We sell aquariums of 80 to 150 litres and want our own submersible internal filter to go with them.
It hangs inside the tank, cleans the water through foam and runs day and night in living rooms and bedrooms.

1. Volume: 100,000 a year. Factory cost: 9 euros at most, with cord and plug.
2. Size: at most 340 mm tall, 75 mm wide and 145 mm out from the glass, everything included except the cord. At most 1 kg dry, with cord and plug.
3. Flow: at least 1,000 L/h with the foam taken out.
4. Foam: at least 300 cm3 in all. The owner must be able to rinse half and leave the other half, with its bacteria, alone.
5. No intake opening wider than 3.5 mm, to protect young fish and shrimps.
6. The water returns near the surface. The outlet must also take a 16/22 mm hose.
7. It must draw in air through a 4/6 mm hose, without an air pump, when the top of the filter is just under water. The hose may lead off to either side.
8. It fixes to plain glass without drilling or glue, stays there when the tank is drained, and comes out for cleaning without disturbing the fixing.
9. Cleaning needs no tools, the pump included. Joints that carry weight when the filter is lifted out must part by hand at 15 to 40 N.
10. Supply: 230 V, 50 Hz, 15 W at most, flat CEE 7/16 plug, class II, IP68, EN 60335-2-55.
11. Fresh water at 18 to 30 °C, three years of continuous running.
12. A jammed pump or a dry tank must not damage it. It must run again once the cause is removed.
13. Noise: 35 dB(A) at most at 1 m.

The designer's answer:

**What the column has to hold**

1,000 L/h is 278 cm3/s. Three years is about 26,000 hours, or 4.7 billion turns at 3,000 rpm, so wear matters more than strength. The worst load on the fixing comes when the tank is drained: about 8 N of filter plus up to 5 N of water still in the column.

I put the pump on top and the foam under it. With the pump at the bottom, dirt would pass the impeller before the foam, and every joint above would be under pressure. On the suction side a leaky joint merely lets a little water bypass some foam, so the joints need only a close fit and no gaskets.

One tall foam chamber would give the volume, but the owner would rinse it all at once. I use two identical chambers, so the cost aim is served by one mould. Each sponge fills about 25 cm2 × 73 mm = 183 cm3. The stack is base 38, chambers 2 × 84, collar 16, housing 67.5 and cap 17 mm: 306.5 mm.

The base has ten slots 2.8 mm wide and about 25 mm tall, some 700 mm2, so water enters at 0.4 m/s. Each chamber has a grid floor, and its sponge stands on a ledge 7 mm above the grid, which lets the flow spread. Twelve ribs under the collar keep the upper sponge off the pump's inlet.

**A rotor that lives in the water**

A dry motor needs a shaft seal, and I don't trust a cheap one for 4.7 billion turns. A brushless DC motor would start cleanly but needs a driver and a power supply, which 9 euros won't carry. I choose a single-phase synchronous motor: a two-pole magnet turns in a closed well, moulded as part of the housing, and a U-shaped core outside drives it. Nothing that spins needs a seal.

The magnet is ferrite, 16 × 25 mm. Neodymium would be stronger, but it costs more and needs protection from water. Between magnet and well there is 0.7 mm at the closed end and 1.0 mm at the open end of the magnet. The core is 44 sheets of 0.5 mm M400-50A, on which two coils of 3,000 turns sit in series. While the pump runs, the supply's voltage limits the whole flux, the magnet's included, to 230 / (4.44 × 50 × 6,000 × 209 mm2) = 0.83 T through each leg, against about 1.5 T where this steel begins to saturate. At 0.08 A the 910 ohm of copper lose 5.8 W.

Such a motor has a dead point and starts in either direction. A 0.9 mm step in each pole face parks the magnet off the dead point, by an estimated 6 degrees. The impeller turns freely on the rotor sleeve for 120 degrees, so the magnet gets moving before it meets the load. Because the direction is random, the blades are straight and the outlet radial.

A 30 mm impeller has a tip speed of π × 0.030 × 50 = 4.7 m/s. Taking half of u²/g, that is 1.1 m of head at no flow. A 25 mm impeller would have 0.8 m. The nozzle's 11.5 mm throat already takes 0.36 m at 1,000 L/h, so I keep the 30 mm.

The acetal sleeve runs on a fixed 2.95 mm shaft of 316 stainless steel, with 0.08 mm of play for a water film. More play would let the rotor knock. EPDM bushings hold the shaft and damp hum. Rotor, shaft and bushings come out together once the impeller cover is pulled by its tab.

**Mains under water**

A gasketed dry housing would rely on one seal for three years and cool badly. I fill it with silica-filled epoxy instead, 230 g, which the 1 kg limit allows. It covers the terminals by 15 mm. The cord's sheath is looped round the top of the well and set in the resin, which anchors it. A ribbed rubber water stop and the cemented cap are further barriers. A self-resetting 65 °C protector lies on one coil.

**Air without an air pump**

The nozzle narrows to 11.5 mm and steps out to 13.4 mm, and the air port opens just behind the step. With the filter's top just under water the outlet is 82 mm deep, which needs 0.8 kPa of suction. The step gives ρ·v2·(v1 − v2), which reaches that at about 760 L/h. An O-ring seals the nozzle in its socket and holds it by friction wherever the air stem is turned.

**Joints for wet hands, and a rail on the glass**

Cups on the column itself would have to be peeled off at every cleaning. So three cups hold a rail, and the column slides down it until the housing's shelf rests on the rail's top. Ribs behind base and housing run behind hooks in the rail. The jet's reaction pushes the column toward the glass.

Lifted by its head, the filter hangs up to 7 N of chambers, foam and water on the upper joints. Each joint is a 7 mm plug with ramped beads that bite 0.6 mm. Square latches would hold harder but would need a release. The collar's 2.8 mm wall is stiff, so the housing's beads sit on four tongues, 1.4 mm thick.

**Making and assembling 100,000**

The hard shells are injection-moulded ABS, with a flame-retardant grade for housing and cap. Side slides form the outsides of chambers, collar and housing, so their fronts fall away from a middle seam; the insides have 0.6 degrees of draft. A pin from the rear makes both the window and the front seat for each pair of beads. Laminations are stamped and lock by dimples, terminals are cold headed, the shaft is ground and the foam is sawn. Magnet, protector, O-rings, washers, wire, resin and the cord with its plug are bought.

Assembly starts with pins pressed into the bobbins, which are wound and pushed on the core. The cord, threaded through cap and water stop, is soldered on. The stator goes into the housing, the resin is poured, cured and tested, and the cap is cemented. Then rotor, cover, socket and nozzle go in. Base, chambers with sponges, collar and head are stacked, the cups buttoned into the rail, and the column slid on.

**Check against the brief**

1. Cost: not costed, which must be done against the 9 euros before release. Ferrite, a motor without electronics and one chamber mould serve it.
2. Size: met, at 306.5 mm tall (limit 340), 67 mm wide over the cups (75) and 127.5 mm from glass to nozzle tip (145). Mass: about 0.86 kg by estimate, to be weighed.
3. Flow: designed for 1,200 L/h, to be tested.
4. Foam: met, about 365 cm3 as squeezed in, against 300, in two halves.
5. Intake: met, 2.8 mm where 3.5 is allowed.
6. Return and hose: met. The outlet is 82 mm below the filter's top and 16 mm outside.
7. Air: to be tested, above all with dirty foam, since it fades below about 760 L/h. The stem, 5 mm thick for the hose's 4 mm bore, turns to either side.
8. Fixing: removal met, since the column lifts off without touching the cups. Their hold in a drained tank is to be tested.
9. Cleaning without tools: nothing is screwed, but the pull that frees cover and rotor isn't worked out yet and has to be. Joint force: missed. I estimate 16 to 27 N for the base, 24 to 41 N for chambers and collar, and 20 to 34 N for the head at its finger grips, but up to 56 N if it is pulled dead centre. Before release, the beads and the head's joint must be reworked until pull tests give 15 to 40 N at every joint, at the head both by its grips and dead centre, with the column no weaker sideways. The model still has the beads and the head's joint without this rework. Held by its head, the column bears only about 3 to 4 N sideways at the base. Held level and full, its own 7 N act like 3.5 N there, so the rework must also settle how much more it needs.
10. Plug: met, a bought flat CEE 7/16 for 2.5 A. Power, rated 11 W, insulation, IP68 and the standard: to be tested.
11. Three years: to be tested.
12. Jam and dry running: to be tested. Dry, I expect the well to reach about 73 °C, close to the 80 °C that ABS bears. The protector's tolerance may use up the rest, so the peak must be worked out with it, and a lower-set protector or a more heat-resistant housing chosen if it comes too near.
13. Noise: to be tested.

design.py (build123d, millimetres) builds the pieces and their assembly, and ends with product, the parts list, where each made piece names the folder of its shop programs. Its other words: bodies: what moves as one, the first standing still; joins: how the copies of a body hold; joints: a tree, each at 0 in the pose drawn; holds_by: the pair that keeps a setting, or hand, or load; stops: copies that meet at the end of a range; cables: drawn only; order: each copy with the way it comes from, and how far; show: about six seconds of the product at work; stands: false if it is held, hung or bolted down; mounted: what a wall, door or bench holds; comes_out: pulls right out; in_place: wound, tied or threaded where it sits; yearly: how many are made in a year; spec: the ratings, loads, sizes and flows of such a product; turn: leaves its place by turning. Part 1 of 2:

FILE: design.py
"""Submersible internal aquarium filter: 230 V, 11 W, 1,200 L/h. The nozzle points to -x, the tank's glass lies at +x."""
import math
from functools import cache

from build123d import *


# Plan: a barrel outline, x = 0 at the front seam
LENGTH, WIDTH = 81, 55
SIDE_R, FRONT_R, CORNER_R, BACK_CORNER_R = 270, 300, 5.5, 3
SIDE_CENTRE = SIDE_R - WIDTH / 2
CHAMBER_L, HEAD_L = 57, 69.5
DRAFT, PLAY, ROOT_R = 0.6, 0.3, 0.6
SEAM_H, SEAM_W = 0.1, 1.8

# Heights
FOOT_H, BASE_H, CHAMBER_H, COLLAR_H, HOUSING_H = 1.5, 38, 84, 16, 67.5
COLLAR_Z = BASE_H + 2 * CHAMBER_H
HEAD_Z = COLLAR_Z + COLLAR_H
CAP_Z = HEAD_Z + HOUSING_H

# Walls and stacked joints
WALL, HOUSING_WALL, COLLAR_WALL, FLOOR = 1.8, 2.5, 2.8, 2
SPIGOT_H, SPIGOT_WALL, SPIGOT_PLAY, SPIGOT_LEAD, MOUTH_LEAD, CEMENT_GAP = 7, 1.6, 0.15, 0.8, 0.5, 0.05
BEAD_OUT, BEAD_W, BEAD_LAND, BEAD_LEAD, BEAD_HOLD, BEAD_DOWN, WINDOW_H = 0.6, 7, 0.6, 26, 36, 4, 3.2
TONGUE_Y, TONGUE_DOWN, TONGUE_L, TONGUE_T, TONGUE_SLIT, TONGUE_BEAD_W = (-16, 16), 10.5, 13, 1.4, 1.5, 6.5
STANDOFFS, STANDOFF_T = 12, 1.2

# Base
SLOTS, SLOT_PITCH, SLOT_W, SLOT_TOP, SLOT_BACK = 10, 4.6, 2.8, 27, 10
CHIN_BACK, CHIN_R, BASE_DRAFT, BASE_EDGE_R = 5.5, 5, 2, 2.5
FOOT_D, FOOT_X, FOOT_Y = 3, (18, 53.5), 21

# Chamber
PANEL_X, PANEL_Z, PANEL_W, PANEL_H, PANEL_DEEP = 31.5, 44, 27.5, 57, 0.8
PANEL_RIBS, PANEL_PITCH, PANEL_RIB_W, PANEL_SLANT = 7, 6.2, 2, 43
GRID_SLOTS, GRID_PITCH, GRID_W, GRID_L = 9, 5, 3, 19
SPONGE_H, SPONGE_FULL = 73, 0.8

# Finger grip across housing and collar
GRIP_X, GRIP_Z, GRIP_R, GRIP_DEEP = 55.5, (-2, 16.5), 42, 1.5
DOT_R, DOT_H, DOT_Z, DOT_PITCH, DOT_COLUMNS = 1.1, 0.5, 6.3, 2.65, {-4.2: 4, 0: 5, 4.2: 4}

# Housing and cap; heights from the seam on the collar
SHELF_Z, SHOULDER_Z, SHOULDER_BEVEL, LIP_H, LIP_IN, HOUSING_EDGE_R = 62, 66, 25, 2, 1.3, 0.9
OUTLET_Z, RING_D, RING_OUT = 3, 22, 1.5
CROWN_X, CROWN_H, CROWN_R, CROSS_R, CAP_WALL, CAP_DRAFT, CAP_EDGE_R = 56, 16.2, 240, 90, 2, 1.5, 0.8
LABEL_X, LABEL_L, LABEL_W, LABEL_DEEP = 52, 42, 22, 0.6
CORD_X, CORD_Y, CORD_W, CORD_T, CORD_BOSS_D, CORD_BOSS_H = 47.5, 18, 5.2, 3.2, 12, 17  # flat cord, 2 x 0.5 mm2
CORD_GRIP_D, CORD_GRIP_Z, CORD_GRIP_H, CORD_GRIP_RIBS = 7.5, 60, 21.5, {2: 9.5, 6: 9.5, 18.5: 8.8}  # height: diameter
CORD_POCKET_D, CORD_POCKET_Z = 8.2, (7, 15)
CORD_POSTS, POST_W, POST_T, POST_H, CORD_PINCH = (90, 180, 270), 3, 1.6, 6, 0.3

# Outlet: the nozzle takes 16/22 hose, the air stem 4/6 hose
HOSE_D, WATERWAY_D, THROAT_D, THROAT_X, MOUTH_D = 16, 13, 11.5, -6, 13.8
LAND, ORING_LEAD = 3, 20  # the straight part of an O-ring's seat, and the angle of its mouth
SOCKET_D, SOCKET_L, SOCKET_IN = 19.5, 13, 8
NOZZLE_L, NOZZLE_IN, NOZZLE_LEAN = 26, 11, 15
ORING_D, ORING_CORD, GROOVE_BACK, GROOVE_W, GROOVE_D = 13, 1.5, 2.5, 2, 13.7  # seals the nozzle and keeps its setting
STEM_X, STEM_D, STEM_H, STEM_BORE, STEM_BOSS_D, STEM_BOSS_H = 8.5, 5, 19.5, 2.5, 8.5, 10.3

# Pump, with heights from the seam on the collar
PUMP_X, PUMP_D, PUMP_WALL, PUMP_TOP, PUMP_RIM = 27, 35, 2.6, 11, -9
COVER_D, COVER_TOP, COVER_WALL, INLET_D, SPOKES = 37, -4.5, 1.5, 18, 3
COVER_ORING_D, COVER_GROOVE_D, COVER_GROOVE_Z = 34, 34.4, -6.6
TAB_R, TAB_W, TAB_T, INLET_RING_H, INLET_TAPER, INLET_PLAY = 30, 16, 2.4, 2.5, 8, 0.1
WELL_D, WELL_WALL, WELL_TOP, WELL_ROOF = 17.4, 1.2, 47.5, 1.5
SHAFT_D, SHAFT_L, NICK_D, NICK_W, NICK_IN = 2.95, 60, 2.3, 1, 2
BEARING_D, BEARING_L, RELIEF_D, RUNNING_PLAY = 3.03, 28, 3.3, 0.25  # 0.08 of play for the water film, and for the acetal to swell
BUSH_D, BUSH_H, BUSH_HOLE, BUSH_Z, BUSH_RIBS = 7, 6, 4.5, -11, (1.8, 4.4)
WASHER_D, WASHER_HOLE, WASHER_T = 7, 3.2, 0.5
MAGNET_D, MAGNET_HOLE, MAGNET_FLATS, MAGNET_Z, MAGNET_H = 16, 8, 6.5, 19.5, 25
NECK_D, BARB_D, BARB_H, FLANGE_D, FLANGE_H = 6, 6.5, 1, 10, 1.5
IMPELLER_D, IMPELLER_H, HUB_D, NOSE_D, BLADES, BLADE_T = 30, 12.5, 11, 8.6, 6, 1.6
DRIVE_R, DRIVE_H, DRIVE_ARC, FREE_TURN = 4.3, 3, 50, 120
ROTOR_Z = BUSH_Z + BUSH_H + WASHER_T
IMPELLER_Z = ROTOR_Z + BARB_H
IMPELLER_TOP = IMPELLER_Z + IMPELLER_H
MAGNET_MID = MAGNET_Z + MAGNET_H / 2
ROTOR_TOP = MAGNET_Z + MAGNET_H + FLANGE_H
SHAFT_Z = (BUSH_Z + BUSH_H + WELL_TOP - SHAFT_L) / 2
COVER_END = FLOOR - COLLAR_H + PLAY
SEAT_R = BUSH_D / 2 + WELL_ROOF

# Stator, with x from the rotor's axis
SHEET, SHEETS, CORE_Z = 0.5, 44, 21.5
LEG_W, LEG_GAP, POLE_D, POLE_STEP, POLE_TIP, YOKE_X = 9.5, 12.6, 20.8, 0.9, -10, 28.6
DIMPLES, DIMPLE_D, DIMPLE_H = [(9, -12), (9, 12), (YOKE_X + LEG_W / 2, 0)], 2, 0.25
BOBBIN_L, BOBBIN_WALL, BOBBIN_RIM, BOBBIN_PLAY, STACK_PLAY, COIL_BUILD = 16.5, 1.15, 6, 0.2, 0.4, 4.15
TERMINAL_D, TERMINAL_IN, TERMINAL_OUT, TERMINAL_X, TERMINAL_PITCH, BLOCKS, BLOCK_W, BLOCK_H = 1.6, 3.5, 4, 1.3, 7, 3, 4.2, 4.6
PROTECTOR_X, PROTECTOR_L, PROTECTOR_W, PROTECTOR_T, PROTECTOR_PITCH, PROTECTOR_LEAD = 20, 13.5, 5.4, 2.4, 2.4, 4
STATOR_RIB, RESIN_TOP, SHEATH_END = 2, HOUSING_H + LIP_H - 0.5, (41, -6, 55)
CORE_H = SHEET * SHEETS
CORE_MID = CORE_Z + CORE_H / 2
PACK_H = CORE_H + 2 * STACK_PLAY  # the highest pack, with its coat and dimples; a sheet more or less makes up for the strip's tolerance
LEG_Y = (LEG_GAP + LEG_W) / 2
BOBBIN_TOP = PACK_H / 2 + BOBBIN_RIM
COIL_TOP = CORE_MID + PACK_H / 2 + BOBBIN_WALL + COIL_BUILD

# Rail and suction cups
RAIL_Z, RAIL_WALL, RAIL_HEEL_R, RAIL_EDGE_R = 2, 2, 5, 0.7
RUNNER_Y, RUNNER_T, RUNNER_OUT, RUNNER_FOOT = 8, 2, 5, 3.5  # L-shaped ribs behind base and housing
HOOK_H, HOOK_WALL, HOOK_LEAD, HOOK_WEB, HOOK_Z, RUNNER_ENDS = 14, 2.4, 4, 1.5, (15, HEAD_Z + 51), (6, 42)
TOE_BEVEL, FOOT_BEVEL, BEVEL_H = 1.6, 0.9, 3  # draw the filter back toward the glass as it is lowered
CUP_D, CUP_OUT, CUP_NECK, CUP_HEAD, KEYHOLE_L = 30, 6, 5, 7.5, 7
CUPS = [(-18.5, 34), (18.5, 34), (0, HEAD_Z + 30)]

# Flat two-pin plug, CEE 7/16
PLUG_W, PLUG_T, PLUG_FLAT, PLUG_L, PLUG_SLEEVE, PLUG_CORD = 35.3, 13.7, 26.1, 34, 18, 60
PLUG_PIN_D, PLUG_PIN_L, PLUG_BARE, PLUG_PINS, PLUG_TIPS = 4, 19, 9, 18.6, 17.5
PLUG_AT, PLUG_TURN = (180, 200), 60

UP = (Align.CENTER, Align.CENTER, Align.MIN)


def rise(length, angle=DRAFT):
    return length * math.tan(math.radians(angle))


def side_y(x):
    """Half the width of the outline at x."""
    return math.sqrt(SIDE_R**2 - (x - LENGTH / 2) ** 2) - SIDE_CENTRE


def plan(length, inset=0, corner=1, lean=1):
    """The outline, cut off at length. Front and back fall away from the middle seam, as draft for the side slides."""
    back = length - inset
    with BuildSketch() as outline:
        Polygon((-1, -WIDTH), (back - rise(WIDTH, lean), -WIDTH), (back, 0), (back - rise(WIDTH, lean), WIDTH), (-1, WIDTH), align=None)
        for side in (-1, 1):
            with Locations((LENGTH / 2, side * SIDE_CENTRE)):
                Circle(SIDE_R - inset, mode=Mode.INTERSECT)
            with Locations((FRONT_R, side * rise(FRONT_R, 1))):
                Circle(FRONT_R - inset, mode=Mode.INTERSECT)
        fillet([v for v in outline.vertices() if abs(v.Y) > 1 and v.X < 10], max(CORNER_R - inset, 1))
        fillet([v for v in outline.vertices() if abs(v.Y) > 1 and v.X > 10], max(corner - inset, 1))
    return outline.sketch


def tub(length, inset, start, end, angle=DRAFT, edge=0, **shape):
    """The outline drawn from one height to another, narrowing by the draft angle; edge rounds its bottom."""
    with BuildPart() as body:
        with BuildSketch(Plane.XY.offset(start)):
            add(plan(length, inset, **shape))
        extrude(amount=end - start)
        if angle:
            draft(body.faces().sort_by(Axis.Z)[1:-1], Plane((0, 0, start), z_dir=(0, 0, end - start)), angle)
        if edge:
            fillet(body.edges().group_by(Axis.Z)[0], edge)
    return body.part


def turned(*points, axis=Axis.Z):
    """A round body: points are (radius, z), or (x, radius) about the x axis."""
    with BuildPart() as body:
        with BuildSketch(Plane.XZ):
            Polygon(*points, align=None)
        revolve(axis=axis)
    return body.part


def beads(length, wall, down=BEAD_DOWN, places=(0,), width=BEAD_W):
    tip, low, high = wall + rise(down) - BEAD_OUT, -down - BEAD_LAND / 2, -down + BEAD_LAND / 2
    with BuildPart() as bead:
        for start, end, angle in ((low, low - 1.8, BEAD_LEAD), (low, high, 0), (high, high + 1.2, BEAD_HOLD)):
            add(tub(length, tip, start, end, angle, corner=CORNER_R))
        with BuildSketch(Plane.YZ):
            with Locations([(y, -down) for y in places]):
                Rectangle(width, SPIGOT_H)
        extrude(amount=length, mode=Mode.INTERSECT)
    return bead.part


def seat_pins(length, z, down=BEAD_DOWN, places=(0,)):
    # The rear beads sit in windows behind the rail; the pins that mould these run on to the front seats
    top = z - down + BEAD_LAND / 2 + rise(BEAD_OUT, 90 - BEAD_HOLD)
    with BuildPart() as pins:
        with Locations([(length / 2, y, top - WINDOW_H) for y in places]):
            Box(2 * length, BEAD_W + 1, WINDOW_H, align=UP)
    return pins.part


def mouth(length, wall, z, down=BEAD_DOWN, places=(0,)):
    # What is cut from a rim at z that takes a spigot: a lead-in and the beads' seats
    with BuildPart() as cuts:
        add(seat_pins(length, z, down, places))
        split(bisect_by=Plane.YZ.offset(length / 2))
        add(Pos(0, 0, z) * beads(length, wall, down, places, BEAD_W + 1))
        add(tub(length, wall - MOUTH_LEAD, z, z - 1, 35, corner=wall + 0.7))
    return cuts.part


def spigot(length, wall):
    # The plug below z = 0 that enters a mouth of that wall
    with BuildPart() as plug:
        add(tub(length, wall + SPIGOT_PLAY, 0, -SPIGOT_H, 1, corner=wall + 1.6))
        chamfer(plug.edges().group_by(Axis.Z)[0], SPIGOT_LEAD)
    return plug.part


def spigot_hollow(length, wall, height=SPIGOT_H, thick=SPIGOT_WALL):
    return tub(length, wall + SPIGOT_PLAY + thick, -height, 0, 1)


def runners(x, top, bottom):
    # Two L-shaped ribs on a rear wall at x, which slide behind the rail's hooks
    out, face, y = x + RUNNER_OUT, x + RUNNER_OUT - RUNNER_T, RUNNER_Y + RUNNER_T
    with BuildPart() as ribs:
        with BuildSketch(Plane.XY.offset(top)):
            Polygon((x - 1.5, RUNNER_Y), (out, RUNNER_Y), (out, y + RUNNER_FOOT), (face, y + RUNNER_FOOT), (face, y), (x - 1.5, y), align=None)
        extrude(amount=bottom - top, taper=DRAFT)
        with BuildSketch(Plane.XZ.offset(rise(top - bottom) - y)):
            Polygon((face, bottom), (face + FOOT_BEVEL + 0.3, bottom), (face, bottom + BEVEL_H), align=None)
        extrude(amount=-RUNNER_FOOT - 1, mode=Mode.SUBTRACT)
        mirror(about=Plane.XZ)
    return ribs.part


def front_seam(bottom, top):
    """The fine ridge down the front, where the mould's side slides meet."""
    with BuildPart() as ridge:
        with BuildSketch(Plane.XY.offset(bottom)):
            Polygon((-SEAM_H, 0), (SEAM_H, -SEAM_W / 2), (SEAM_H, SEAM_W / 2), align=None)
        extrude(amount=top - bottom)
    return ridge.part


def grip_plane():
    """Upright on the far side at the middle of the grip, x pointing outward."""
    return Plane((GRIP_X, side_y(GRIP_X), 0), (GRIP_X - LENGTH / 2, side_y(GRIP_X) + SIDE_CENTRE, 0), (0, 0, 1))


@cache
def grip_hollow():
    """The dished finger grips, with z = 0 on the seam between housing and collar."""
    with BuildPart() as dish:
        with BuildSketch(Plane.XZ):
            with Locations((0, sum(GRIP_Z) / 2)):
                SlotCenterToCenter(GRIP_Z[1] - GRIP_Z[0], 2 * GRIP_R, rotation=90)
            split(bisect_by=Plane.YZ)
        revolve(axis=Axis.Z)
    far = grip_plane() * Pos(GRIP_R - GRIP_DEEP, 0) * dish.part
    return far + far.mirror(Plane.XZ)


@cache
def base_body(inset, angle):
    """The tapered cup with its receding chin."""
    low, back = FOOT_H + inset, CHAMBER_L - max(inset, PLAY)
    with BuildPart() as body:
        add(tub(HEAD_L, inset, BASE_H, low, angle, BASE_EDGE_R - inset, corner=CORNER_R))
        with BuildSketch(Plane.XZ) as side:
            with BuildLine():
                chin = TangentArc((inset - 0.2, BASE_H), (CHIN_BACK + inset, low), tangent=(0.02, -1))
                Polyline(chin @ 1, (back - rise(BASE_H), low), (back, BASE_H), chin @ 0)
            make_face()
            fillet(side.vertices().group_by(Axis.Y)[0].sort_by(Axis.X)[0], CHIN_R - inset)
        extrude(amount=WIDTH, both=True, mode=Mode.INTERSECT)
    return body.part


def base_room():
    return base_body(WALL - 0.05, 1.5)


@cache
def make_base():
    with BuildPart() as base:
        add(base_body(0, BASE_DRAFT))
        add(runners(CHAMBER_L, BASE_H, RUNNER_ENDS[0]))
        add(base_room(), mode=Mode.SUBTRACT)
        add(mouth(CHAMBER_L, WALL, BASE_H), mode=Mode.SUBTRACT)
        with BuildSketch(Plane.YZ):
            with GridLocations(SLOT_PITCH, 0, SLOTS, 1):
                Rectangle(SLOT_W, SLOT_TOP, align=(Align.CENTER, Align.MIN))
        extrude(amount=SLOT_BACK, taper=DRAFT, mode=Mode.SUBTRACT)
        with Locations([(x, side * FOOT_Y) for x in FOOT_X for side in (-1, 1)]):
            Cone(FOOT_D / 2 - 0.3, FOOT_D / 2, FOOT_H, align=UP)
    return base.part


def chamber_room():
    return tub(CHAMBER_L, WALL, CHAMBER_H, FLOOR)


@cache
def make_chamber():
    with BuildPart() as panel:
        with BuildSketch(Plane.XZ):
            with Locations((PANEL_X, PANEL_Z)):
                SlotOverall(PANEL_H, PANEL_W, rotation=90)
                with Locations(Rot(0, 0, -PANEL_SLANT)), GridLocations(0, PANEL_PITCH, 1, PANEL_RIBS):
                    Rectangle(2 * PANEL_H, PANEL_RIB_W, mode=Mode.SUBTRACT)
        extrude(amount=WIDTH, both=True)
        add(tub(CHAMBER_L, PANEL_DEEP, 0, CHAMBER_H, 0), mode=Mode.SUBTRACT)
    with BuildPart() as chamber:
        add(tub(CHAMBER_L, 0, 0, CHAMBER_H, 0))
        chamfer(chamber.edges().group_by(Axis.Z)[0], PLAY)
        add(front_seam(2 * PLAY, CHAMBER_H))
        add(spigot(CHAMBER_L, WALL))
        add(beads(CHAMBER_L, WALL))
        add(chamber_room(), mode=Mode.SUBTRACT)
        add(tub(CHAMBER_L, WALL + SPIGOT_PLAY + SPIGOT_WALL, FLOOR, FLOOR - SPIGOT_H, 1, ROOT_R), mode=Mode.SUBTRACT)
        add(mouth(CHAMBER_L, WALL, CHAMBER_H), mode=Mode.SUBTRACT)
        add(panel.part, mode=Mode.SUBTRACT)
        with BuildSketch(Plane.XY.offset(-SPIGOT_H)):  # grid floor
            with Locations((CHAMBER_L / 2, 0)), GridLocations(GRID_PITCH, GRID_L + 2, GRID_SLOTS, 2):
                SlotOverall(GRID_L, GRID_W, rotation=90)
        extrude(amount=FLOOR, taper=1, mode=Mode.SUBTRACT)
    return chamber.part


def make_sponge():
    # Reticulated foam, 25 pores an inch, cut a little full so that no water passes beside it
    return tub(CHAMBER_L, WALL - SPONGE_FULL, 0, SPONGE_H, 0)


def saddle():
    """The collar's notch for the outlet ring."""
    return Pos(0, 0, COLLAR_H + OUTLET_Z) * turned((-30, 0), (-30, RING_D / 2 + 0.2), (5, RING_D / 2 + 0.2), (5, 0), axis=Axis.X)


def collar_room():
    return tub(HEAD_L, COLLAR_WALL, COLLAR_H, FLOOR, edge=ROOT_R)


@cache
def make_collar():
    inlet, ring = INLET_D / 2, INLET_D / 2 + COVER_WALL + INLET_PLAY - rise(PLAY, INLET_TAPER)
    flare, top = ring + rise(INLET_RING_H, INLET_TAPER), FLOOR + INLET_RING_H
    with BuildPart() as standoffs:  # keep the sponge off the inlet
        with BuildSketch():
            with Locations((PUMP_X, 0)), PolarLocations(inlet + 0.3, STANDOFFS):
                Rectangle(WIDTH / 2, STANDOFF_T, align=(Align.MIN, Align.CENTER))
        extrude(amount=-SPIGOT_H, taper=DRAFT)
        add(tub(CHAMBER_L, WALL + SPIGOT_WALL - 0.3, 0, -SPIGOT_H, 0), mode=Mode.INTERSECT)
    with BuildPart() as collar:
        add(tub(HEAD_L, 0, 0, COLLAR_H, 0))
        chamfer(collar.edges().group_by(Axis.Z)[0], PLAY)
        add(spigot(CHAMBER_L, WALL))
        add(beads(CHAMBER_L, WALL))
        add(spigot_hollow(CHAMBER_L, WALL), mode=Mode.SUBTRACT)
        add(standoffs.part)
        add(collar_room(), mode=Mode.SUBTRACT)
        add(mouth(HEAD_L, COLLAR_WALL, COLLAR_H, TONGUE_DOWN, TONGUE_Y), mode=Mode.SUBTRACT)
        add(Pos(0, 0, COLLAR_H) * grip_hollow(), mode=Mode.SUBTRACT)
        add(saddle(), mode=Mode.SUBTRACT)
        with Locations((PUMP_X, 0)):  # the cover's inlet plugs into this ring, so that the pump draws through the sponges
            add(turned((ring, FLOOR), (flare + 1, FLOOR), (flare + 0.95, top), (flare, top)))
            Cylinder(inlet, FLOOR, align=UP, mode=Mode.SUBTRACT)
    return collar.part


@cache
def housing_room():
    # The dry side of the housing, before the pump is built into it
    return tub(HEAD_L - 0.4, HOUSING_WALL, HOUSING_H + LIP_H, FLOOR) + tub(LENGTH, HOUSING_WALL, HOUSING_H + LIP_H, SHELF_Z + FLOOR, corner=BACK_CORNER_R)


def pump_room():
    # Pump chamber, rotor well and bushing seat, open downward
    seat, cover, bore, well = BUSH_D / 2, COVER_D / 2, PUMP_D / 2, WELL_D / 2
    return turned((0, PUMP_RIM), (cover + 0.5, PUMP_RIM), (cover, COVER_TOP - LAND), (cover, COVER_TOP), (bore, COVER_TOP),
                  (bore - rise(PUMP_TOP - COVER_TOP), PUMP_TOP), (well + rise(WELL_TOP - PUMP_TOP), PUMP_TOP),
                  (well, WELL_TOP), (seat + rise(BUSH_H), WELL_TOP), (seat, WELL_TOP + BUSH_H), (0, WELL_TOP + BUSH_H))


def outlet_bore():
    # The socket's seat, and the port into the pump chamber
    r, seat = HOSE_D / 2, SOCKET_IN + PLAY - RING_OUT
    bore = turned((-RING_OUT, 0), (-RING_OUT, r + rise(SOCKET_IN)), (seat, r), (seat, WATERWAY_D / 2),
                  (PUMP_X / 2, WATERWAY_D / 2 - 0.1), (PUMP_X / 2, 0), axis=Axis.X)
    return Pos(0, 0, OUTLET_Z) * bore


def tongue_strips(width, taper):
    with BuildPart() as strips:
        with BuildSketch():
            with Locations([(HEAD_L / 2, y) for y in TONGUE_Y]):
                Rectangle(HEAD_L, width)
        extrude(amount=-TONGUE_L, taper=taper)
    return strips.part


def housing_spigot():
    # The collar's wall is stiff, so the housing's beads sit on four tongues between slits
    with BuildPart() as skirt:
        add(spigot(HEAD_L, COLLAR_WALL))
        add(tongue_strips(BEAD_W + 2 * TONGUE_SLIT, -DRAFT), mode=Mode.SUBTRACT)
        add(tub(HEAD_L, COLLAR_WALL + SPIGOT_PLAY, 0, -TONGUE_L, 1) & tongue_strips(BEAD_W, DRAFT))
        add(beads(HEAD_L, COLLAR_WALL, TONGUE_DOWN, TONGUE_Y, TONGUE_BEAD_W))
        add(spigot_hollow(HEAD_L, COLLAR_WALL, TONGUE_L, TONGUE_T), mode=Mode.SUBTRACT)
    return skirt.part

def rail_notch():
    """The room for the rail under the housing's rear shelf."""
    with BuildPart() as notch:
        with BuildSketch(Plane.XZ):
            Polygon((HEAD_L - 0.5, 0), (LENGTH + 5, 0), (LENGTH + 5, SHELF_Z), (HEAD_L - 0.5 + rise(SHELF_Z), SHELF_Z), align=None)
        extrude(amount=WIDTH, both=True)
    return notch.part

@cache
def make_housing():
    outer, well, top, roof = PUMP_D / 2 + PUMP_WALL, WELL_D / 2 + WELL_WALL, WELL_TOP + WELL_ROOF, PUMP_TOP + FLOOR
    with BuildPart() as dots:
        for y, count in DOT_COLUMNS.items():
            out = GRIP_R - GRIP_DEEP - math.sqrt(GRIP_R**2 - y**2) + DOT_H - DOT_R
            with Locations([grip_plane() * Pos(out, y, DOT_Z + k * DOT_PITCH) * Rot(0, 0, 180) for k in range(count)]):
                Sphere(DOT_R)
        mirror(about=Plane.XZ)
    with BuildPart() as housing:
        add(tub(LENGTH, 0, 0, SHOULDER_Z, 0, corner=BACK_CORNER_R))
        add(rail_notch(), mode=Mode.SUBTRACT)
        lower = housing.edges().filter_by(lambda e: e.bounding_box().max.Z < SHELF_Z + 1)
        fillet([e for e in lower if e.bounding_box().size.Y < WIDTH - 10], HOUSING_EDGE_R)  # the edges that show along collar and rail
        add(front_seam(OUTLET_Z, SHOULDER_Z))
        add(tub(LENGTH, 0, SHOULDER_Z, HOUSING_H, SHOULDER_BEVEL, corner=BACK_CORNER_R))
        add(tub(LENGTH, LIP_IN, HOUSING_H, HOUSING_H + LIP_H, corner=BACK_CORNER_R))
        add(runners(HEAD_L, SHELF_Z, RUNNER_ENDS[1]))
        add(housing_spigot())
        add(grip_hollow(), mode=Mode.SUBTRACT)
        add(dots.part)
        add(housing_room(), mode=Mode.SUBTRACT)
        with Locations((PUMP_X, 0)):  # pump chamber, well and the ribs that carry the stator
            add(turned((0, PUMP_RIM), (outer - 0.1, PUMP_RIM), (outer, 0), (outer, FLOOR), (outer - 0.2, roof), (well + rise(WELL_TOP - PUMP_TOP), roof),
                       (well, top), (SEAT_R, top), (SEAT_R - 0.1, top + BUSH_H), (0, top + BUSH_H)))
        with BuildSketch(Plane.XY.offset(top)):  # posts that wedge the cord round the bushing's seat while the resin is poured
            with Locations([Pos(PUMP_X, 0) * Rot(0, 0, angle) * Pos(SEAT_R + CORD_T - CORD_PINCH, 0) for angle in CORD_POSTS]):
                Rectangle(POST_T, POST_W, align=(Align.MIN, Align.CENTER))
        extrude(amount=POST_H, taper=DRAFT)
        with BuildSketch(Plane.XY.offset(roof)):
            with Locations((PUMP_X, 0)):
                Rectangle(STATOR_RIB, LEG_GAP + 2 * LEG_W)
        extrude(amount=CORE_Z - roof, taper=DRAFT)
        with BuildSketch(Plane.XY.offset(FLOOR)):
            with Locations((HEAD_L - 6, 0)), GridLocations(0, 2 * RUNNER_Y, 1, 2):
                Rectangle(8, STATOR_RIB)
        extrude(amount=CORE_Z - FLOOR, taper=DRAFT)
        with Locations((0, 0, OUTLET_Z)):
            add(turned((-RING_OUT, 0), (-RING_OUT, RING_D / 2 - 0.4), (0.4 - RING_OUT, RING_D / 2), (2.4, RING_D / 2), (2.4, HOSE_D / 2 + 2), (PUMP_X / 2, HOSE_D / 2 + 2), (PUMP_X / 2, 0), axis=Axis.X))
        add(Pos(PUMP_X, 0) * pump_room(), mode=Mode.SUBTRACT)
        add(outlet_bore(), mode=Mode.SUBTRACT)
    return housing.part


def dome(down):
    """All that lies under the cap's crown, lowered by down."""
    with BuildPart() as body:
        axis = Axis((CROWN_X, 0, CROWN_H - CROWN_R), (0, 1, 0))
        with BuildSketch(Plane.YZ.offset(CROWN_X)):
            with Locations((0, CROWN_H - CROSS_R)):
                Circle(CROSS_R - down)
            Rectangle(WIDTH + 10, 50, mode=Mode.INTERSECT)
        revolve(axis=axis, revolution_arc=30)
    return body.part.rotate(axis, -20)


@cache
def make_cap():
    pocket, hole, (low, shoulder) = CORD_POCKET_D / 2, CORD_W / 2 + 0.4, CORD_POCKET_Z
    with BuildPart() as label:
        with Locations((LABEL_X, 0)):
            Box(LABEL_L, LABEL_W, 2 * CROWN_H, align=UP)
        add(dome(LABEL_DEEP), mode=Mode.SUBTRACT)
    with BuildPart() as cap:
        add(tub(LENGTH, 0.1, 0, CROWN_H + 1, CAP_DRAFT, corner=BACK_CORNER_R))
        add(dome(0), mode=Mode.INTERSECT)
        fillet(cap.faces().sort_by(Axis.Z)[-1].edges(), CAP_EDGE_R)
        with Locations((CORD_X, CORD_Y, CROWN_H - 5)):
            Cone(CORD_BOSS_D / 2 + 0.1, CORD_BOSS_D / 2, CORD_BOSS_H - CROWN_H + 5, align=UP)
        fillet(cap.edges().group_by(Axis.Z)[-1], 0.6)
        add(tub(LENGTH, CAP_WALL, 0, CROWN_H, CAP_DRAFT, corner=BACK_CORNER_R) & dome(CAP_WALL), mode=Mode.SUBTRACT)
        add(tub(LENGTH, LIP_IN - CEMENT_GAP, 0, LIP_H + 0.2, corner=BACK_CORNER_R), mode=Mode.SUBTRACT)  # cemented all round the lip
        add(label.part, mode=Mode.SUBTRACT)
        with Locations((CORD_X, CORD_Y, 0)):  # pocket for the cord grip, and a mouth flared against chafing
            add(turned((0, low), (pocket + 1.4, low), (pocket + 1.5, shoulder), (0, shoulder)))
            add(turned((0, low), (pocket + 0.5, low), (pocket, low + 1.5), (pocket - rise(shoulder - low), shoulder), (hole, shoulder),
                       (hole, CORD_BOSS_H - 1), (hole + 1, CORD_BOSS_H), (0, CORD_BOSS_H)), mode=Mode.SUBTRACT)
    return cap.part


def ribs(r, crests):
    """The profile of ribs on a rubber piece of radius r; crests gives the diameter at each height."""
    return [point for z, d in crests.items() for point in ((r, z - 0.75), (d / 2, z - 0.15), (d / 2, z + 0.15), (r, z + 0.75))]


def cord_grip_body():
    r = CORD_GRIP_D / 2
    return turned((0, 0), (r, 0), *ribs(r, CORD_GRIP_RIBS), (r, CORD_GRIP_H), (0, CORD_GRIP_H))


def make_cord_grip():
    # A water stop, stretched on the cord: the resin shrinks on its lower ribs, and the upper one seals the cap
    with BuildPart() as grip:
        add(cord_grip_body())
        with BuildSketch():
            SlotOverall(CORD_W - 0.3, CORD_T - 0.3, rotation=90)
        extrude(amount=CORD_GRIP_H, mode=Mode.SUBTRACT)
    return grip.part


def buried_cord():
    # From the water stop the sheath loops round the top of the well; set in the resin, the loop anchors it
    r, z = SEAT_R + (CORD_T - CORD_PINCH) / 2, WELL_TOP + WELL_ROOF + CORD_W / 2
    with BuildLine() as path:
        down = Spline((CORD_X, CORD_Y, CORD_GRIP_Z), (CORD_X - 6, CORD_Y - 4, z + 2), (PUMP_X, r, z), tangents=((0, 0, -1), (-1, 0, 0)))
        loop = ThreePointArc(down @ 1, (PUMP_X - r, 0, z), (PUMP_X, -r, z))
        Spline(loop @ 1, SHEATH_END, tangents=((1, 0, 0), (1, 0, 0)))
    return path.wire()


def socket_bore():
    # The nozzle's seat, and the waterway
    r, seat = HOSE_D / 2, NOZZLE_IN - SOCKET_L
    return turned((-SOCKET_L, 0), (-SOCKET_L, r + 0.1 + rise(1.4, ORING_LEAD)), (1.4 - SOCKET_L, r + 0.1), (seat - LAND, r), (seat, r), (seat, THROAT_D / 2),
                  (SOCKET_IN - 1.5, THROAT_D / 2 + rise(SOCKET_IN - seat)), (SOCKET_IN, WATERWAY_D / 2), (SOCKET_IN, 0), axis=Axis.X)


def make_socket():
    """x = 0 on the shoulder that meets the outlet ring; the plug behind it is cemented in."""
    r, plug = SOCKET_D / 2, HOSE_D / 2 - CEMENT_GAP
    with BuildPart() as socket:
        add(turned((-SOCKET_L, 0), (-SOCKET_L, r - 0.5), (0.5 - SOCKET_L, r), (-0.1, r), (0, plug + rise(SOCKET_IN)),
                   (SOCKET_IN - 0.4, plug), (SOCKET_IN, plug - 0.3), (SOCKET_IN, 0), axis=Axis.X))
        add(socket_bore(), mode=Mode.SUBTRACT)
    return socket.part


def venturi():
    # The bore narrows to a throat and steps out just before the air port
    return turned((-NOZZLE_L, 0), (-NOZZLE_L, MOUTH_D / 2), (THROAT_X, MOUTH_D / 2 - rise(NOZZLE_L + THROAT_X)), (THROAT_X, THROAT_D / 2),
                  (NOZZLE_IN, THROAT_D / 2 + rise(NOZZLE_IN - THROAT_X)), (NOZZLE_IN, 0), axis=Axis.X)


def make_nozzle():
    """x = 0 at the socket's mouth."""
    r, plug, root = HOSE_D / 2, (HOSE_D - RUNNING_PLAY) / 2, GROOVE_D / 2
    start, end = NOZZLE_IN - GROOVE_BACK - GROOVE_W / 2, NOZZLE_IN - GROOVE_BACK + GROOVE_W / 2
    with BuildPart() as nozzle:
        add(turned((-NOZZLE_L, 0), (-NOZZLE_L, r - 0.2), (0.2 - NOZZLE_L, r), (-0.5, r), (0, plug), (start, plug), (start, root), (end, root), (end, plug),
                   (NOZZLE_IN - 0.4, plug), (NOZZLE_IN, plug - 0.3), (NOZZLE_IN, 0), axis=Axis.X))
        with Locations((-STEM_X, 0)):
            add(turned((0, 0), (STEM_BOSS_D / 2, 0), (STEM_BOSS_D / 2, STEM_BOSS_H), (STEM_D / 2, STEM_BOSS_H + 0.2), (STEM_D / 2, STEM_H), (0, STEM_H)))
        fillet(nozzle.edges().group_by(Axis.Z)[-1], 0.5)
        with Locations((-STEM_X, 0)):
            Cone(STEM_BORE / 2 - rise(STEM_H), STEM_BORE / 2, STEM_H, align=UP, mode=Mode.SUBTRACT)
        add(venturi(), mode=Mode.SUBTRACT)
    return nozzle.part


def make_oring(bore=ORING_D):
    with BuildPart() as ring:
        Torus((bore + ORING_CORD) / 2, ORING_CORD / 2)
    return ring.part


def make_cover():
    # Plugs the pump chamber on an O-ring, and carries the shaft's lower bushing on spokes; the collar's floor keeps it from backing out
    rim, root, inlet, hub = (COVER_D - PLAY) / 2, COVER_GROOVE_D / 2, INLET_D / 2, BUSH_D / 2 + COVER_WALL
    under, floor, tube = COVER_TOP - COVER_WALL, BUSH_Z - COVER_WALL, inlet + COVER_WALL + rise(INLET_RING_H, INLET_TAPER)
    high, low = COVER_GROOVE_Z + GROOVE_W / 2, COVER_GROOVE_Z - GROOVE_W / 2
    with BuildPart() as tab:  # a finger hooks behind it to pull the cover
        with BuildSketch(Plane.XY.offset(PUMP_RIM)):
            Polygon((0, -TAB_W / 2 - 1), (TAB_R + 1, 1 - TAB_W / 2), (TAB_R + 1, TAB_W / 2 - 1), (0, TAB_W / 2 + 1), align=None)
        extrude(amount=COVER_END - PUMP_RIM)
        add(turned((root - COVER_WALL + 0.1, PUMP_RIM), (rim, PUMP_RIM), (rim, COVER_END + TAB_T), (TAB_R, COVER_END + COVER_WALL), (TAB_R, COVER_END),
                   (root - COVER_WALL + 0.2, COVER_END)), mode=Mode.INTERSECT)
    with BuildPart() as cover:
        add(turned((inlet - 0.15, COVER_TOP), (rim, COVER_TOP), (rim, high + 0.1), (root, high), (root, low), (rim, low - 0.1), (rim, PUMP_RIM),
                   (root - COVER_WALL + 0.1, PUMP_RIM), (root - COVER_WALL, under), (tube + 0.1, under), (tube, COVER_END + INLET_RING_H),
                   (inlet + COVER_WALL, COVER_END), (inlet, COVER_END)))
        add(tab.part)
        add(turned((0, floor), (hub - 0.1, floor), (hub, BUSH_Z + BUSH_H), (0, BUSH_Z + BUSH_H)))
        with BuildSketch(Plane.XY.offset(BUSH_Z + BUSH_H)):
            with PolarLocations(inlet - 2.2, SPOKES):
                Rectangle(5.4, COVER_WALL)
        extrude(amount=-BUSH_H, taper=DRAFT)
        with Locations((0, 0, BUSH_Z)):
            Cone(BUSH_D / 2, BUSH_D / 2 + rise(BUSH_H), BUSH_H, align=UP, mode=Mode.SUBTRACT)
    return cover.part


def make_bushing():
    # A bead snaps into the shaft's groove, so that bushings and washers come out with the rotor; the ribs are squeezed in the seat
    r, hole, floor, bead = BUSH_D / 2 - 0.4, SHAFT_D / 2 - 0.1, BUSH_H - BUSH_HOLE, SHAFT_Z + NICK_IN - BUSH_Z
    return turned((0, 0), (r, 0), *ribs(r, dict.fromkeys(BUSH_RIBS, BUSH_D + 0.5)), (r, BUSH_H), (hole, BUSH_H), (hole, bead + NICK_W / 2),
                  (NICK_D / 2, bead), (NICK_D / 2, bead - NICK_W / 2), (hole, bead - NICK_W / 2), (hole, floor), (0, floor))


def make_shaft():
    with BuildPart() as shaft:
        Cylinder(SHAFT_D / 2, SHAFT_L, align=UP)
        with Locations((0, 0, NICK_IN), (0, 0, SHAFT_L - NICK_IN)):
            Cylinder(SHAFT_D, NICK_W, mode=Mode.SUBTRACT)
            Cylinder(NICK_D / 2, NICK_W)
    return shaft.part


def make_washer():
    with BuildPart() as washer:
        Cylinder(WASHER_D / 2, WASHER_T, align=UP)
        Hole(WASHER_HOLE / 2)
    return washer.part


def magnet_hole():
    """Two flats key the sleeve in the magnet."""
    with BuildPart() as key:
        with BuildSketch():
            Circle(MAGNET_HOLE / 2)
            Rectangle(MAGNET_HOLE, MAGNET_FLATS, mode=Mode.INTERSECT)
        extrude(amount=MAGNET_H / 2, both=True)
    return key.part


def make_magnet():
    with BuildPart() as magnet:
        Cylinder(MAGNET_D / 2, MAGNET_H)
        add(magnet_hole(), mode=Mode.SUBTRACT)
    return magnet.part


def sector(radius, start, arc, bottom, top):
    with BuildPart() as body:
        with BuildSketch(Plane.XZ.rotated((0, 0, start))):
            Polygon((0, bottom), (radius, bottom), (radius, top), (0, top), align=None)
        revolve(axis=Axis.Z, revolution_arc=arc)
    return body.part


def sleeve_bore(top=BEARING_D, bottom=BEARING_D):
    # The bearing runs through the magnet; below it the bore clears the shaft, so that the barb can give
    step, relief = ROTOR_TOP - BEARING_L, RELIEF_D / 2
    return turned((0, ROTOR_Z), (relief + rise(step - ROTOR_Z), ROTOR_Z), (relief, step), (bottom / 2, step), (top / 2, ROTOR_TOP), (0, ROTOR_TOP))


def make_sleeve(*bore):
    # Moulded through the magnet, whose middle is its origin; the impeller snaps over the barb and is driven by the rib
    neck, barb, flange, shoulder = (NECK_D - RUNNING_PLAY) / 2, BARB_D / 2, FLANGE_D / 2, IMPELLER_TOP + PLAY
    with BuildPart() as sleeve:
        add(turned((0, ROTOR_Z), (neck - 0.05, ROTOR_Z), (barb, IMPELLER_Z - 0.3), (barb, IMPELLER_Z), (neck, IMPELLER_Z), (neck + rise(IMPELLER_H), shoulder),
                   (DRIVE_R - 0.2, shoulder), (DRIVE_R - 0.1, MAGNET_Z - FLANGE_H), (flange, MAGNET_Z - FLANGE_H), (flange, MAGNET_Z), (0, MAGNET_Z)))
        add(Pos(0, 0, MAGNET_MID) * magnet_hole())
        with Locations((0, 0, MAGNET_Z + MAGNET_H)):
            Cylinder(flange, FLANGE_H, align=UP)
        add(sector(DRIVE_R - PLAY, -DRIVE_ARC / 2, DRIVE_ARC, shoulder - DRIVE_H, shoulder))
        add(sleeve_bore(*bore), mode=Mode.SUBTRACT)
    return Part((Pos(0, 0, -MAGNET_MID) * sleeve.part).solids())


def make_impeller():
    # Straight blades pump in both directions; the pocket lets the magnet start without load
    hub, nose, under = HUB_D / 2, NOSE_D / 2, IMPELLER_TOP - DRIVE_H - 1
    with BuildPart() as impeller:
        add(turned((0, IMPELLER_Z), (nose, IMPELLER_Z), (nose + 0.2, under - 1), (hub - 0.1, under), (hub, IMPELLER_TOP), (0, IMPELLER_TOP)))
        with BuildSketch(Plane.XY.offset(IMPELLER_TOP)):
            with PolarLocations(IMPELLER_D / 4 + 1, BLADES):
                Rectangle(IMPELLER_D / 2 - 2, BLADE_T)
        extrude(amount=-IMPELLER_H, taper=DRAFT)
        with Locations((0, 0, IMPELLER_Z)):
            Cone(NECK_D / 2, NECK_D / 2 + rise(IMPELLER_H), IMPELLER_H, align=UP, mode=Mode.SUBTRACT)
        add(sector(DRIVE_R, -DRIVE_ARC / 2 - FREE_TURN, DRIVE_ARC + FREE_TURN, IMPELLER_TOP - DRIVE_H, IMPELLER_TOP), mode=Mode.SUBTRACT)
    return impeller.part


def core_outline():
    # A U whose stepped pole faces park the magnet off its dead point
    with BuildSketch() as outline:
        with Locations((POLE_TIP, 0)):
            Rectangle(YOKE_X + LEG_W - POLE_TIP, LEG_GAP + 2 * LEG_W, align=(Align.MIN, Align.CENTER))
            fillet(outline.vertices(), 1.5)
            Rectangle(YOKE_X - POLE_TIP, LEG_GAP, align=(Align.MIN, Align.CENTER), mode=Mode.SUBTRACT)
        Circle(POLE_D / 2, mode=Mode.SUBTRACT)
        for start in (0, 180):
            add(sector(POLE_D / 2 + POLE_STEP, start, 75, 0, 1).faces().sort_by(Axis.Z)[0], mode=Mode.SUBTRACT)
    return outline.sketch


def make_lamination(height=SHEET):
    # Half-sheared dimples press into the next sheet's pits and lock the stack into one pack
    with BuildPart() as lamination:
        add(core_outline())
        extrude(amount=height, dir=(0, 0, 1))
        with Locations(DIMPLES):
            Cylinder(DIMPLE_D / 2 + 0.01, height + DIMPLE_H, align=UP)
            Cylinder(DIMPLE_D / 2, DIMPLE_H, align=UP, mode=Mode.SUBTRACT)
    return lamination.part


def bobbin_body():
    # x = 0 on the face that meets the yoke; the leg runs along x
    with BuildPart() as body:
        with BuildSketch():
            with Locations((-BOBBIN_L / 2, 0)), GridLocations(BOBBIN_L - 1.2, 0, 2, 1):
                Rectangle(1.2, LEG_W + 2 * BOBBIN_RIM)
        extrude(amount=BOBBIN_TOP, both=True, taper=DRAFT)
        with BuildSketch():
            with Locations((-BOBBIN_L / 2, 0)):
                Rectangle(BOBBIN_L - 1, LEG_W + 2 * BOBBIN_WALL + 0.5)
        extrude(amount=PACK_H / 2 + BOBBIN_WALL + 0.2, both=True, taper=DRAFT)
        with BuildSketch(Plane.XY.offset(BOBBIN_TOP)):  # terminal blocks: the coil's start, its finish, and a tie point
            with Locations((TERMINAL_X, 0)), GridLocations(0, TERMINAL_PITCH, 1, BLOCKS):
                Rectangle(BLOCK_W, BLOCK_W)
        extrude(amount=-BLOCK_H, taper=-DRAFT)
        with BuildSketch(Plane.XY.offset(PACK_H / 2 + BOBBIN_WALL + 0.4)):  # a slot leads the start down to the first layer
            with Locations((0, -TERMINAL_PITCH / 2)):
                Rectangle(BLOCK_W, 1)
        extrude(amount=BOBBIN_RIM, taper=-DRAFT, mode=Mode.SUBTRACT)
    return body.part


def bobbin_bore():
    with BuildPart() as bore:
        with BuildSketch(Plane.YZ.offset(-BOBBIN_L)):
            Rectangle(LEG_W + 2 * BOBBIN_PLAY, PACK_H + 2 * BOBBIN_PLAY)
        extrude(amount=BOBBIN_L, taper=-DRAFT)
    return bore.part


def make_bobbin():
    with BuildPart() as bobbin:
        add(bobbin_body())
        add(bobbin_bore(), mode=Mode.SUBTRACT)
        with Locations((TERMINAL_X, 0, BOBBIN_TOP)), GridLocations(0, TERMINAL_PITCH, 1, BLOCKS):
            Hole((TERMINAL_D - 0.05) / 2, TERMINAL_IN)
    return bobbin.part


def make_coil():
    # 3,000 turns of 0.112 mm wire, 455 ohm; two coils in series
    with BuildPart() as coil:
        with BuildSketch(Plane.YZ.offset(1.2 - BOBBIN_L)):
            RectangleRounded(LEG_W + 2 * (BOBBIN_WALL + COIL_BUILD), PACK_H + 2 * (BOBBIN_WALL + COIL_BUILD), COIL_BUILD)
        extrude(amount=BOBBIN_L - 2.4)
        add(bobbin_body(), mode=Mode.SUBTRACT)
    return coil.part


def terminal_profile():
    r = TERMINAL_D / 2
    return [(0, -TERMINAL_IN + 0.3), (r, -TERMINAL_IN + 0.3), (r, 0), (r + 0.5, 0), (r + 0.5, 0.7), (r, 0.7), (r, TERMINAL_OUT), (0, TERMINAL_OUT)]


def make_terminal():
    # A collared solder pin, knurled where it is pressed in
    return turned(*terminal_profile())

def make_protector():
    # Lies on a coil, opens before the well softens if the pump runs dry, and closes again when it has cooled
    with BuildPart() as protector:
        Box(PROTECTOR_W, PROTECTOR_L, PROTECTOR_T, align=UP)
        with BuildSketch(Plane.XZ.offset(PROTECTOR_L / 2)):
            with Locations((0, PROTECTOR_T / 2)), GridLocations(PROTECTOR_PITCH, 0, 2, 1):
                Circle(0.6)
        extrude(amount=PROTECTOR_LEAD)
    return protector.part

PROTECTOR = Pos(PUMP_X + PROTECTOR_X, LEG_Y, COIL_TOP)
BOBBINS = [Pos(PUMP_X + YOKE_X, side * LEG_Y, CORE_MID) for side in (-1, 1)]
TERMINALS = [place * Pos(TERMINAL_X, k * TERMINAL_PITCH, BOBBIN_TOP) for place, holes in zip(BOBBINS, ((-1, 0), (-1, 0, 1))) for k in holes]


def make_potting():
    # The resin fills the housing to its brim, round the stator and the cord
    path = buried_cord()
    with BuildPart() as cord:
        with BuildSketch(Plane(path @ 0, z_dir=path % 0)):
            Circle(CORD_T / 2)
        sweep(path=path)
    with BuildPart() as resin:
        add(tub(LENGTH, 2, 1, RESIN_TOP, 0, corner=BACK_CORNER_R))
        add(make_housing(), mode=Mode.SUBTRACT)
        add(resin.solids().sort_by(SortBy.VOLUME)[-1], mode=Mode.REPLACE)
        add(Pos(PUMP_X, 0, CORE_Z) * make_lamination(CORE_H), mode=Mode.SUBTRACT)
        with Locations(BOBBINS):
            add(bobbin_body(), mode=Mode.SUBTRACT)
            add(make_coil(), mode=Mode.SUBTRACT)
        with Locations(TERMINALS):
            add(make_terminal(), mode=Mode.SUBTRACT)
        add(PROTECTOR * make_protector(), mode=Mode.SUBTRACT)
        add(Pos(CORD_X, CORD_Y, CORD_GRIP_Z) * cord_grip_body(), mode=Mode.SUBTRACT)
        add(cord.part, mode=Mode.SUBTRACT)
    return resin.part


def rail_profile():
    """The rail from the side: deep beside the chambers, shallow beside the head."""
    low, high, step, top = CHAMBER_L, HEAD_L + 0.4, COLLAR_Z - 0.6, HEAD_Z + SHELF_Z
    with BuildSketch(Plane.XZ) as profile:
        Polygon((low, RAIL_Z), (LENGTH, RAIL_Z + 0.3), (LENGTH, top), (high, top - 0.12), (high, step), (low, step - 0.15), align=None)
        fillet(profile.vertices().group_by(Axis.X)[-1].sort_by(Axis.Y)[0], RAIL_HEEL_R)
    return profile.sketch


def rail_room(inset):
    """The inside of the channel."""
    with BuildPart() as room:
        add(tub(LENGTH, inset, 0, CAP_Z, 0, corner=BACK_CORNER_R, lean=0))
        with BuildSketch(Plane.XZ) as profile:
            Polygon((CHAMBER_L - 1, RAIL_Z + inset - 0.3), (LENGTH - inset, RAIL_Z + inset + 0.3), (LENGTH - inset, CAP_Z), (CHAMBER_L - 1, CAP_Z), align=None)
            fillet(profile.vertices().group_by(Axis.X)[-1].sort_by(Axis.Y)[0], RAIL_HEEL_R - inset)
        extrude(amount=WIDTH, both=True, mode=Mode.INTERSECT)
    return room.part


def hook_windows():
    # The room behind each hook's toe, which runs out through the rail's back, and the bevel on the toe
    y, wide = RUNNER_Y + RUNNER_T - PLAY, RUNNER_FOOT + 2 * PLAY
    slope = Vector(0, RUNNER_FOOT + PLAY + HOOK_WALL, HOOK_LEAD).normalized()
    with BuildPart() as windows:
        for x, z in zip((CHAMBER_L, HEAD_L), HOOK_Z):
            toe, top = x + RUNNER_OUT - RUNNER_T - 0.1, z + HOOK_H / 2 - HOOK_LEAD - PLAY
            with BuildSketch(Plane.YZ.offset(toe)):
                with Locations((y + wide / 2, z)):
                    Rectangle(wide, HOOK_H + 1)
            extrude(amount=LENGTH - toe, taper=-DRAFT)
            with BuildSketch(Plane.XZ.offset(-y)):
                Polygon((toe, top - BEVEL_H), (toe, top + 1), (toe - TOE_BEVEL, top + 1), (toe - TOE_BEVEL, top), align=None)
            extrude(amount=wide / slope.Y, dir=slope)
        mirror(about=Plane.XZ)
    return windows.part


@cache
def make_rail():
    outline = tub(LENGTH, 0, 0, CAP_Z, 0, corner=BACK_CORNER_R, lean=0)
    tip, post = RUNNER_Y + RUNNER_T + 0.1, RUNNER_Y + RUNNER_T + RUNNER_FOOT + PLAY + HOOK_WALL
    with BuildPart() as rail:
        extrude(rail_profile(), WIDTH, both=True)
        add(rail_room(RAIL_WALL), mode=Mode.SUBTRACT)
        for x, z in zip((CHAMBER_L, HEAD_L), HOOK_Z):  # hooks, whose sloping tops lead the runners in; webs tie them to the flanges
            with BuildSketch(Plane.YZ.offset(LENGTH - RAIL_WALL)):
                with Locations((0, z)):
                    Polygon((tip, -HOOK_H / 2), (post, -HOOK_H / 2), (post, -HOOK_WEB), (WIDTH / 2, -HOOK_WEB), (WIDTH / 2, 0), (post, 0),
                            (post, HOOK_H / 2), (tip, HOOK_H / 2 - HOOK_LEAD), align=None)
                mirror(about=Plane.YZ)
            extrude(amount=x + 0.6 - LENGTH + RAIL_WALL, taper=DRAFT)
        add(outline, mode=Mode.INTERSECT)
        rim = rail.faces().sort_by(Axis.Z)[-1].edges()
        fillet([e for e in rim if outline.faces().sort_by_distance(e @ 0.5)[0].distance_to(e @ 0.5) < 0.01], RAIL_EDGE_R)
        add(hook_windows(), mode=Mode.SUBTRACT)
        with BuildSketch(Plane.YZ.offset(LENGTH)):  # keyholes
            with Locations(CUPS):
                Circle(CUP_NECK / 2)
                Rectangle(CUP_NECK - 2 * PLAY, KEYHOLE_L, align=(Align.CENTER, Align.MAX))
                with Locations((0, -KEYHOLE_L)):
                    Circle(CUP_HEAD / 2)
        extrude(amount=-RAIL_WALL, mode=Mode.SUBTRACT)
    return rail.part


def make_cup():
    """z = 0 on the rail's back, the glass at CUP_OUT."""
    r, neck, head = CUP_D / 2, CUP_NECK / 2, CUP_HEAD / 2
    with BuildPart() as cup:
        with BuildSketch(Plane.XZ):
            with BuildLine():
                Polyline((0, 2.8), (0, -RAIL_WALL - 2), (head - 1, -RAIL_WALL - 2), (head, -RAIL_WALL - 1), (head, -RAIL_WALL), (neck, -RAIL_WALL), (neck, 0), (4.5, 0), (4.8, 1.5))
                RadiusArc((4.8, 1.5), (r, CUP_OUT - 0.7), -30)
                Polyline((r, CUP_OUT - 0.7), (r, CUP_OUT), (r - 0.6, CUP_OUT))
                TangentArc((0, 2.8), (r - 0.6, CUP_OUT), tangent=(1, 0))
            make_face()
        revolve(axis=Axis.Z)
    return cup.part


def plug_section(z, width=PLUG_W, flat=PLUG_FLAT, thick=PLUG_T):
    with BuildSketch(Plane.XY.offset(z)) as section:
        Polygon(*[(a * x, a * y) for a in (1, -1) for x, y in ((flat / 2, -thick / 2), (width / 2 + 0.4, 0), (flat / 2, thick / 2))], align=None)
        fillet(section.vertices(), 2)
    return section.sketch


def make_plug():
    """z = 0 on the face that meets the wall socket; the pins lean together."""
    lean, top, waist = math.degrees(math.atan((PLUG_PINS - PLUG_TIPS) / 2 / PLUG_PIN_L)), (Align.CENTER, Align.CENTER, Align.MAX), PLUG_L * 0.55
    with BuildPart() as plug:
        extrude(plug_section(0), waist)
        loft([plug_section(waist), plug_section(PLUG_L, 17, 11, 10)])
        for side in (-1, 1):
            with Locations(Location((side * PLUG_PINS / 2, 0, 0), (0, side * lean, 0))):
                Cylinder(PLUG_PIN_D / 2 - 0.12, PLUG_PIN_L, align=top)
                with Locations((0, 0, PLUG_BARE - PLUG_PIN_L)):
                    Cylinder(PLUG_PIN_D / 2, PLUG_BARE, align=top)
        fillet(plug.edges().filter_by_position(Axis.Z, -PLUG_PIN_L - 1, -PLUG_PIN_L + 0.5), 1.4)
        with BuildSketch(Plane.XY.offset(PLUG_L)):
            RectangleRounded(CORD_W + 2, CORD_T + 2, CORD_T / 2 + 0.9)
        extrude(amount=PLUG_SLEEVE)
        for k in range(4):
            with BuildSketch(Plane.XY.offset(PLUG_L + (k + 0.3) * PLUG_SLEEVE / 4)):
                RectangleRounded(CORD_W + 4 - 0.3 * k, CORD_T + 4 - 0.3 * k, CORD_T / 2 + 1)
            extrude(amount=PLUG_SLEEVE / 8)
        with BuildSketch(Plane.XY.offset(PLUG_L + PLUG_SLEEVE)):
            SlotOverall(CORD_W, CORD_T)
        extrude(amount=PLUG_CORD)
    return plug.part


HEAD = Pos(0, 0, HEAD_Z)
PUMP = Pos(PUMP_X, 0, HEAD_Z)
SOCKET_AT = (-RING_OUT, 0, HEAD_Z + OUTLET_Z)
NOZZLE_AT = (-RING_OUT - SOCKET_L, 0, HEAD_Z + OUTLET_Z)
PLUG = Pos(*PLUG_AT, PLUG_T / 2) * Rot(0, 0, PLUG_TURN - 90) * Rot(90, 0, 0)
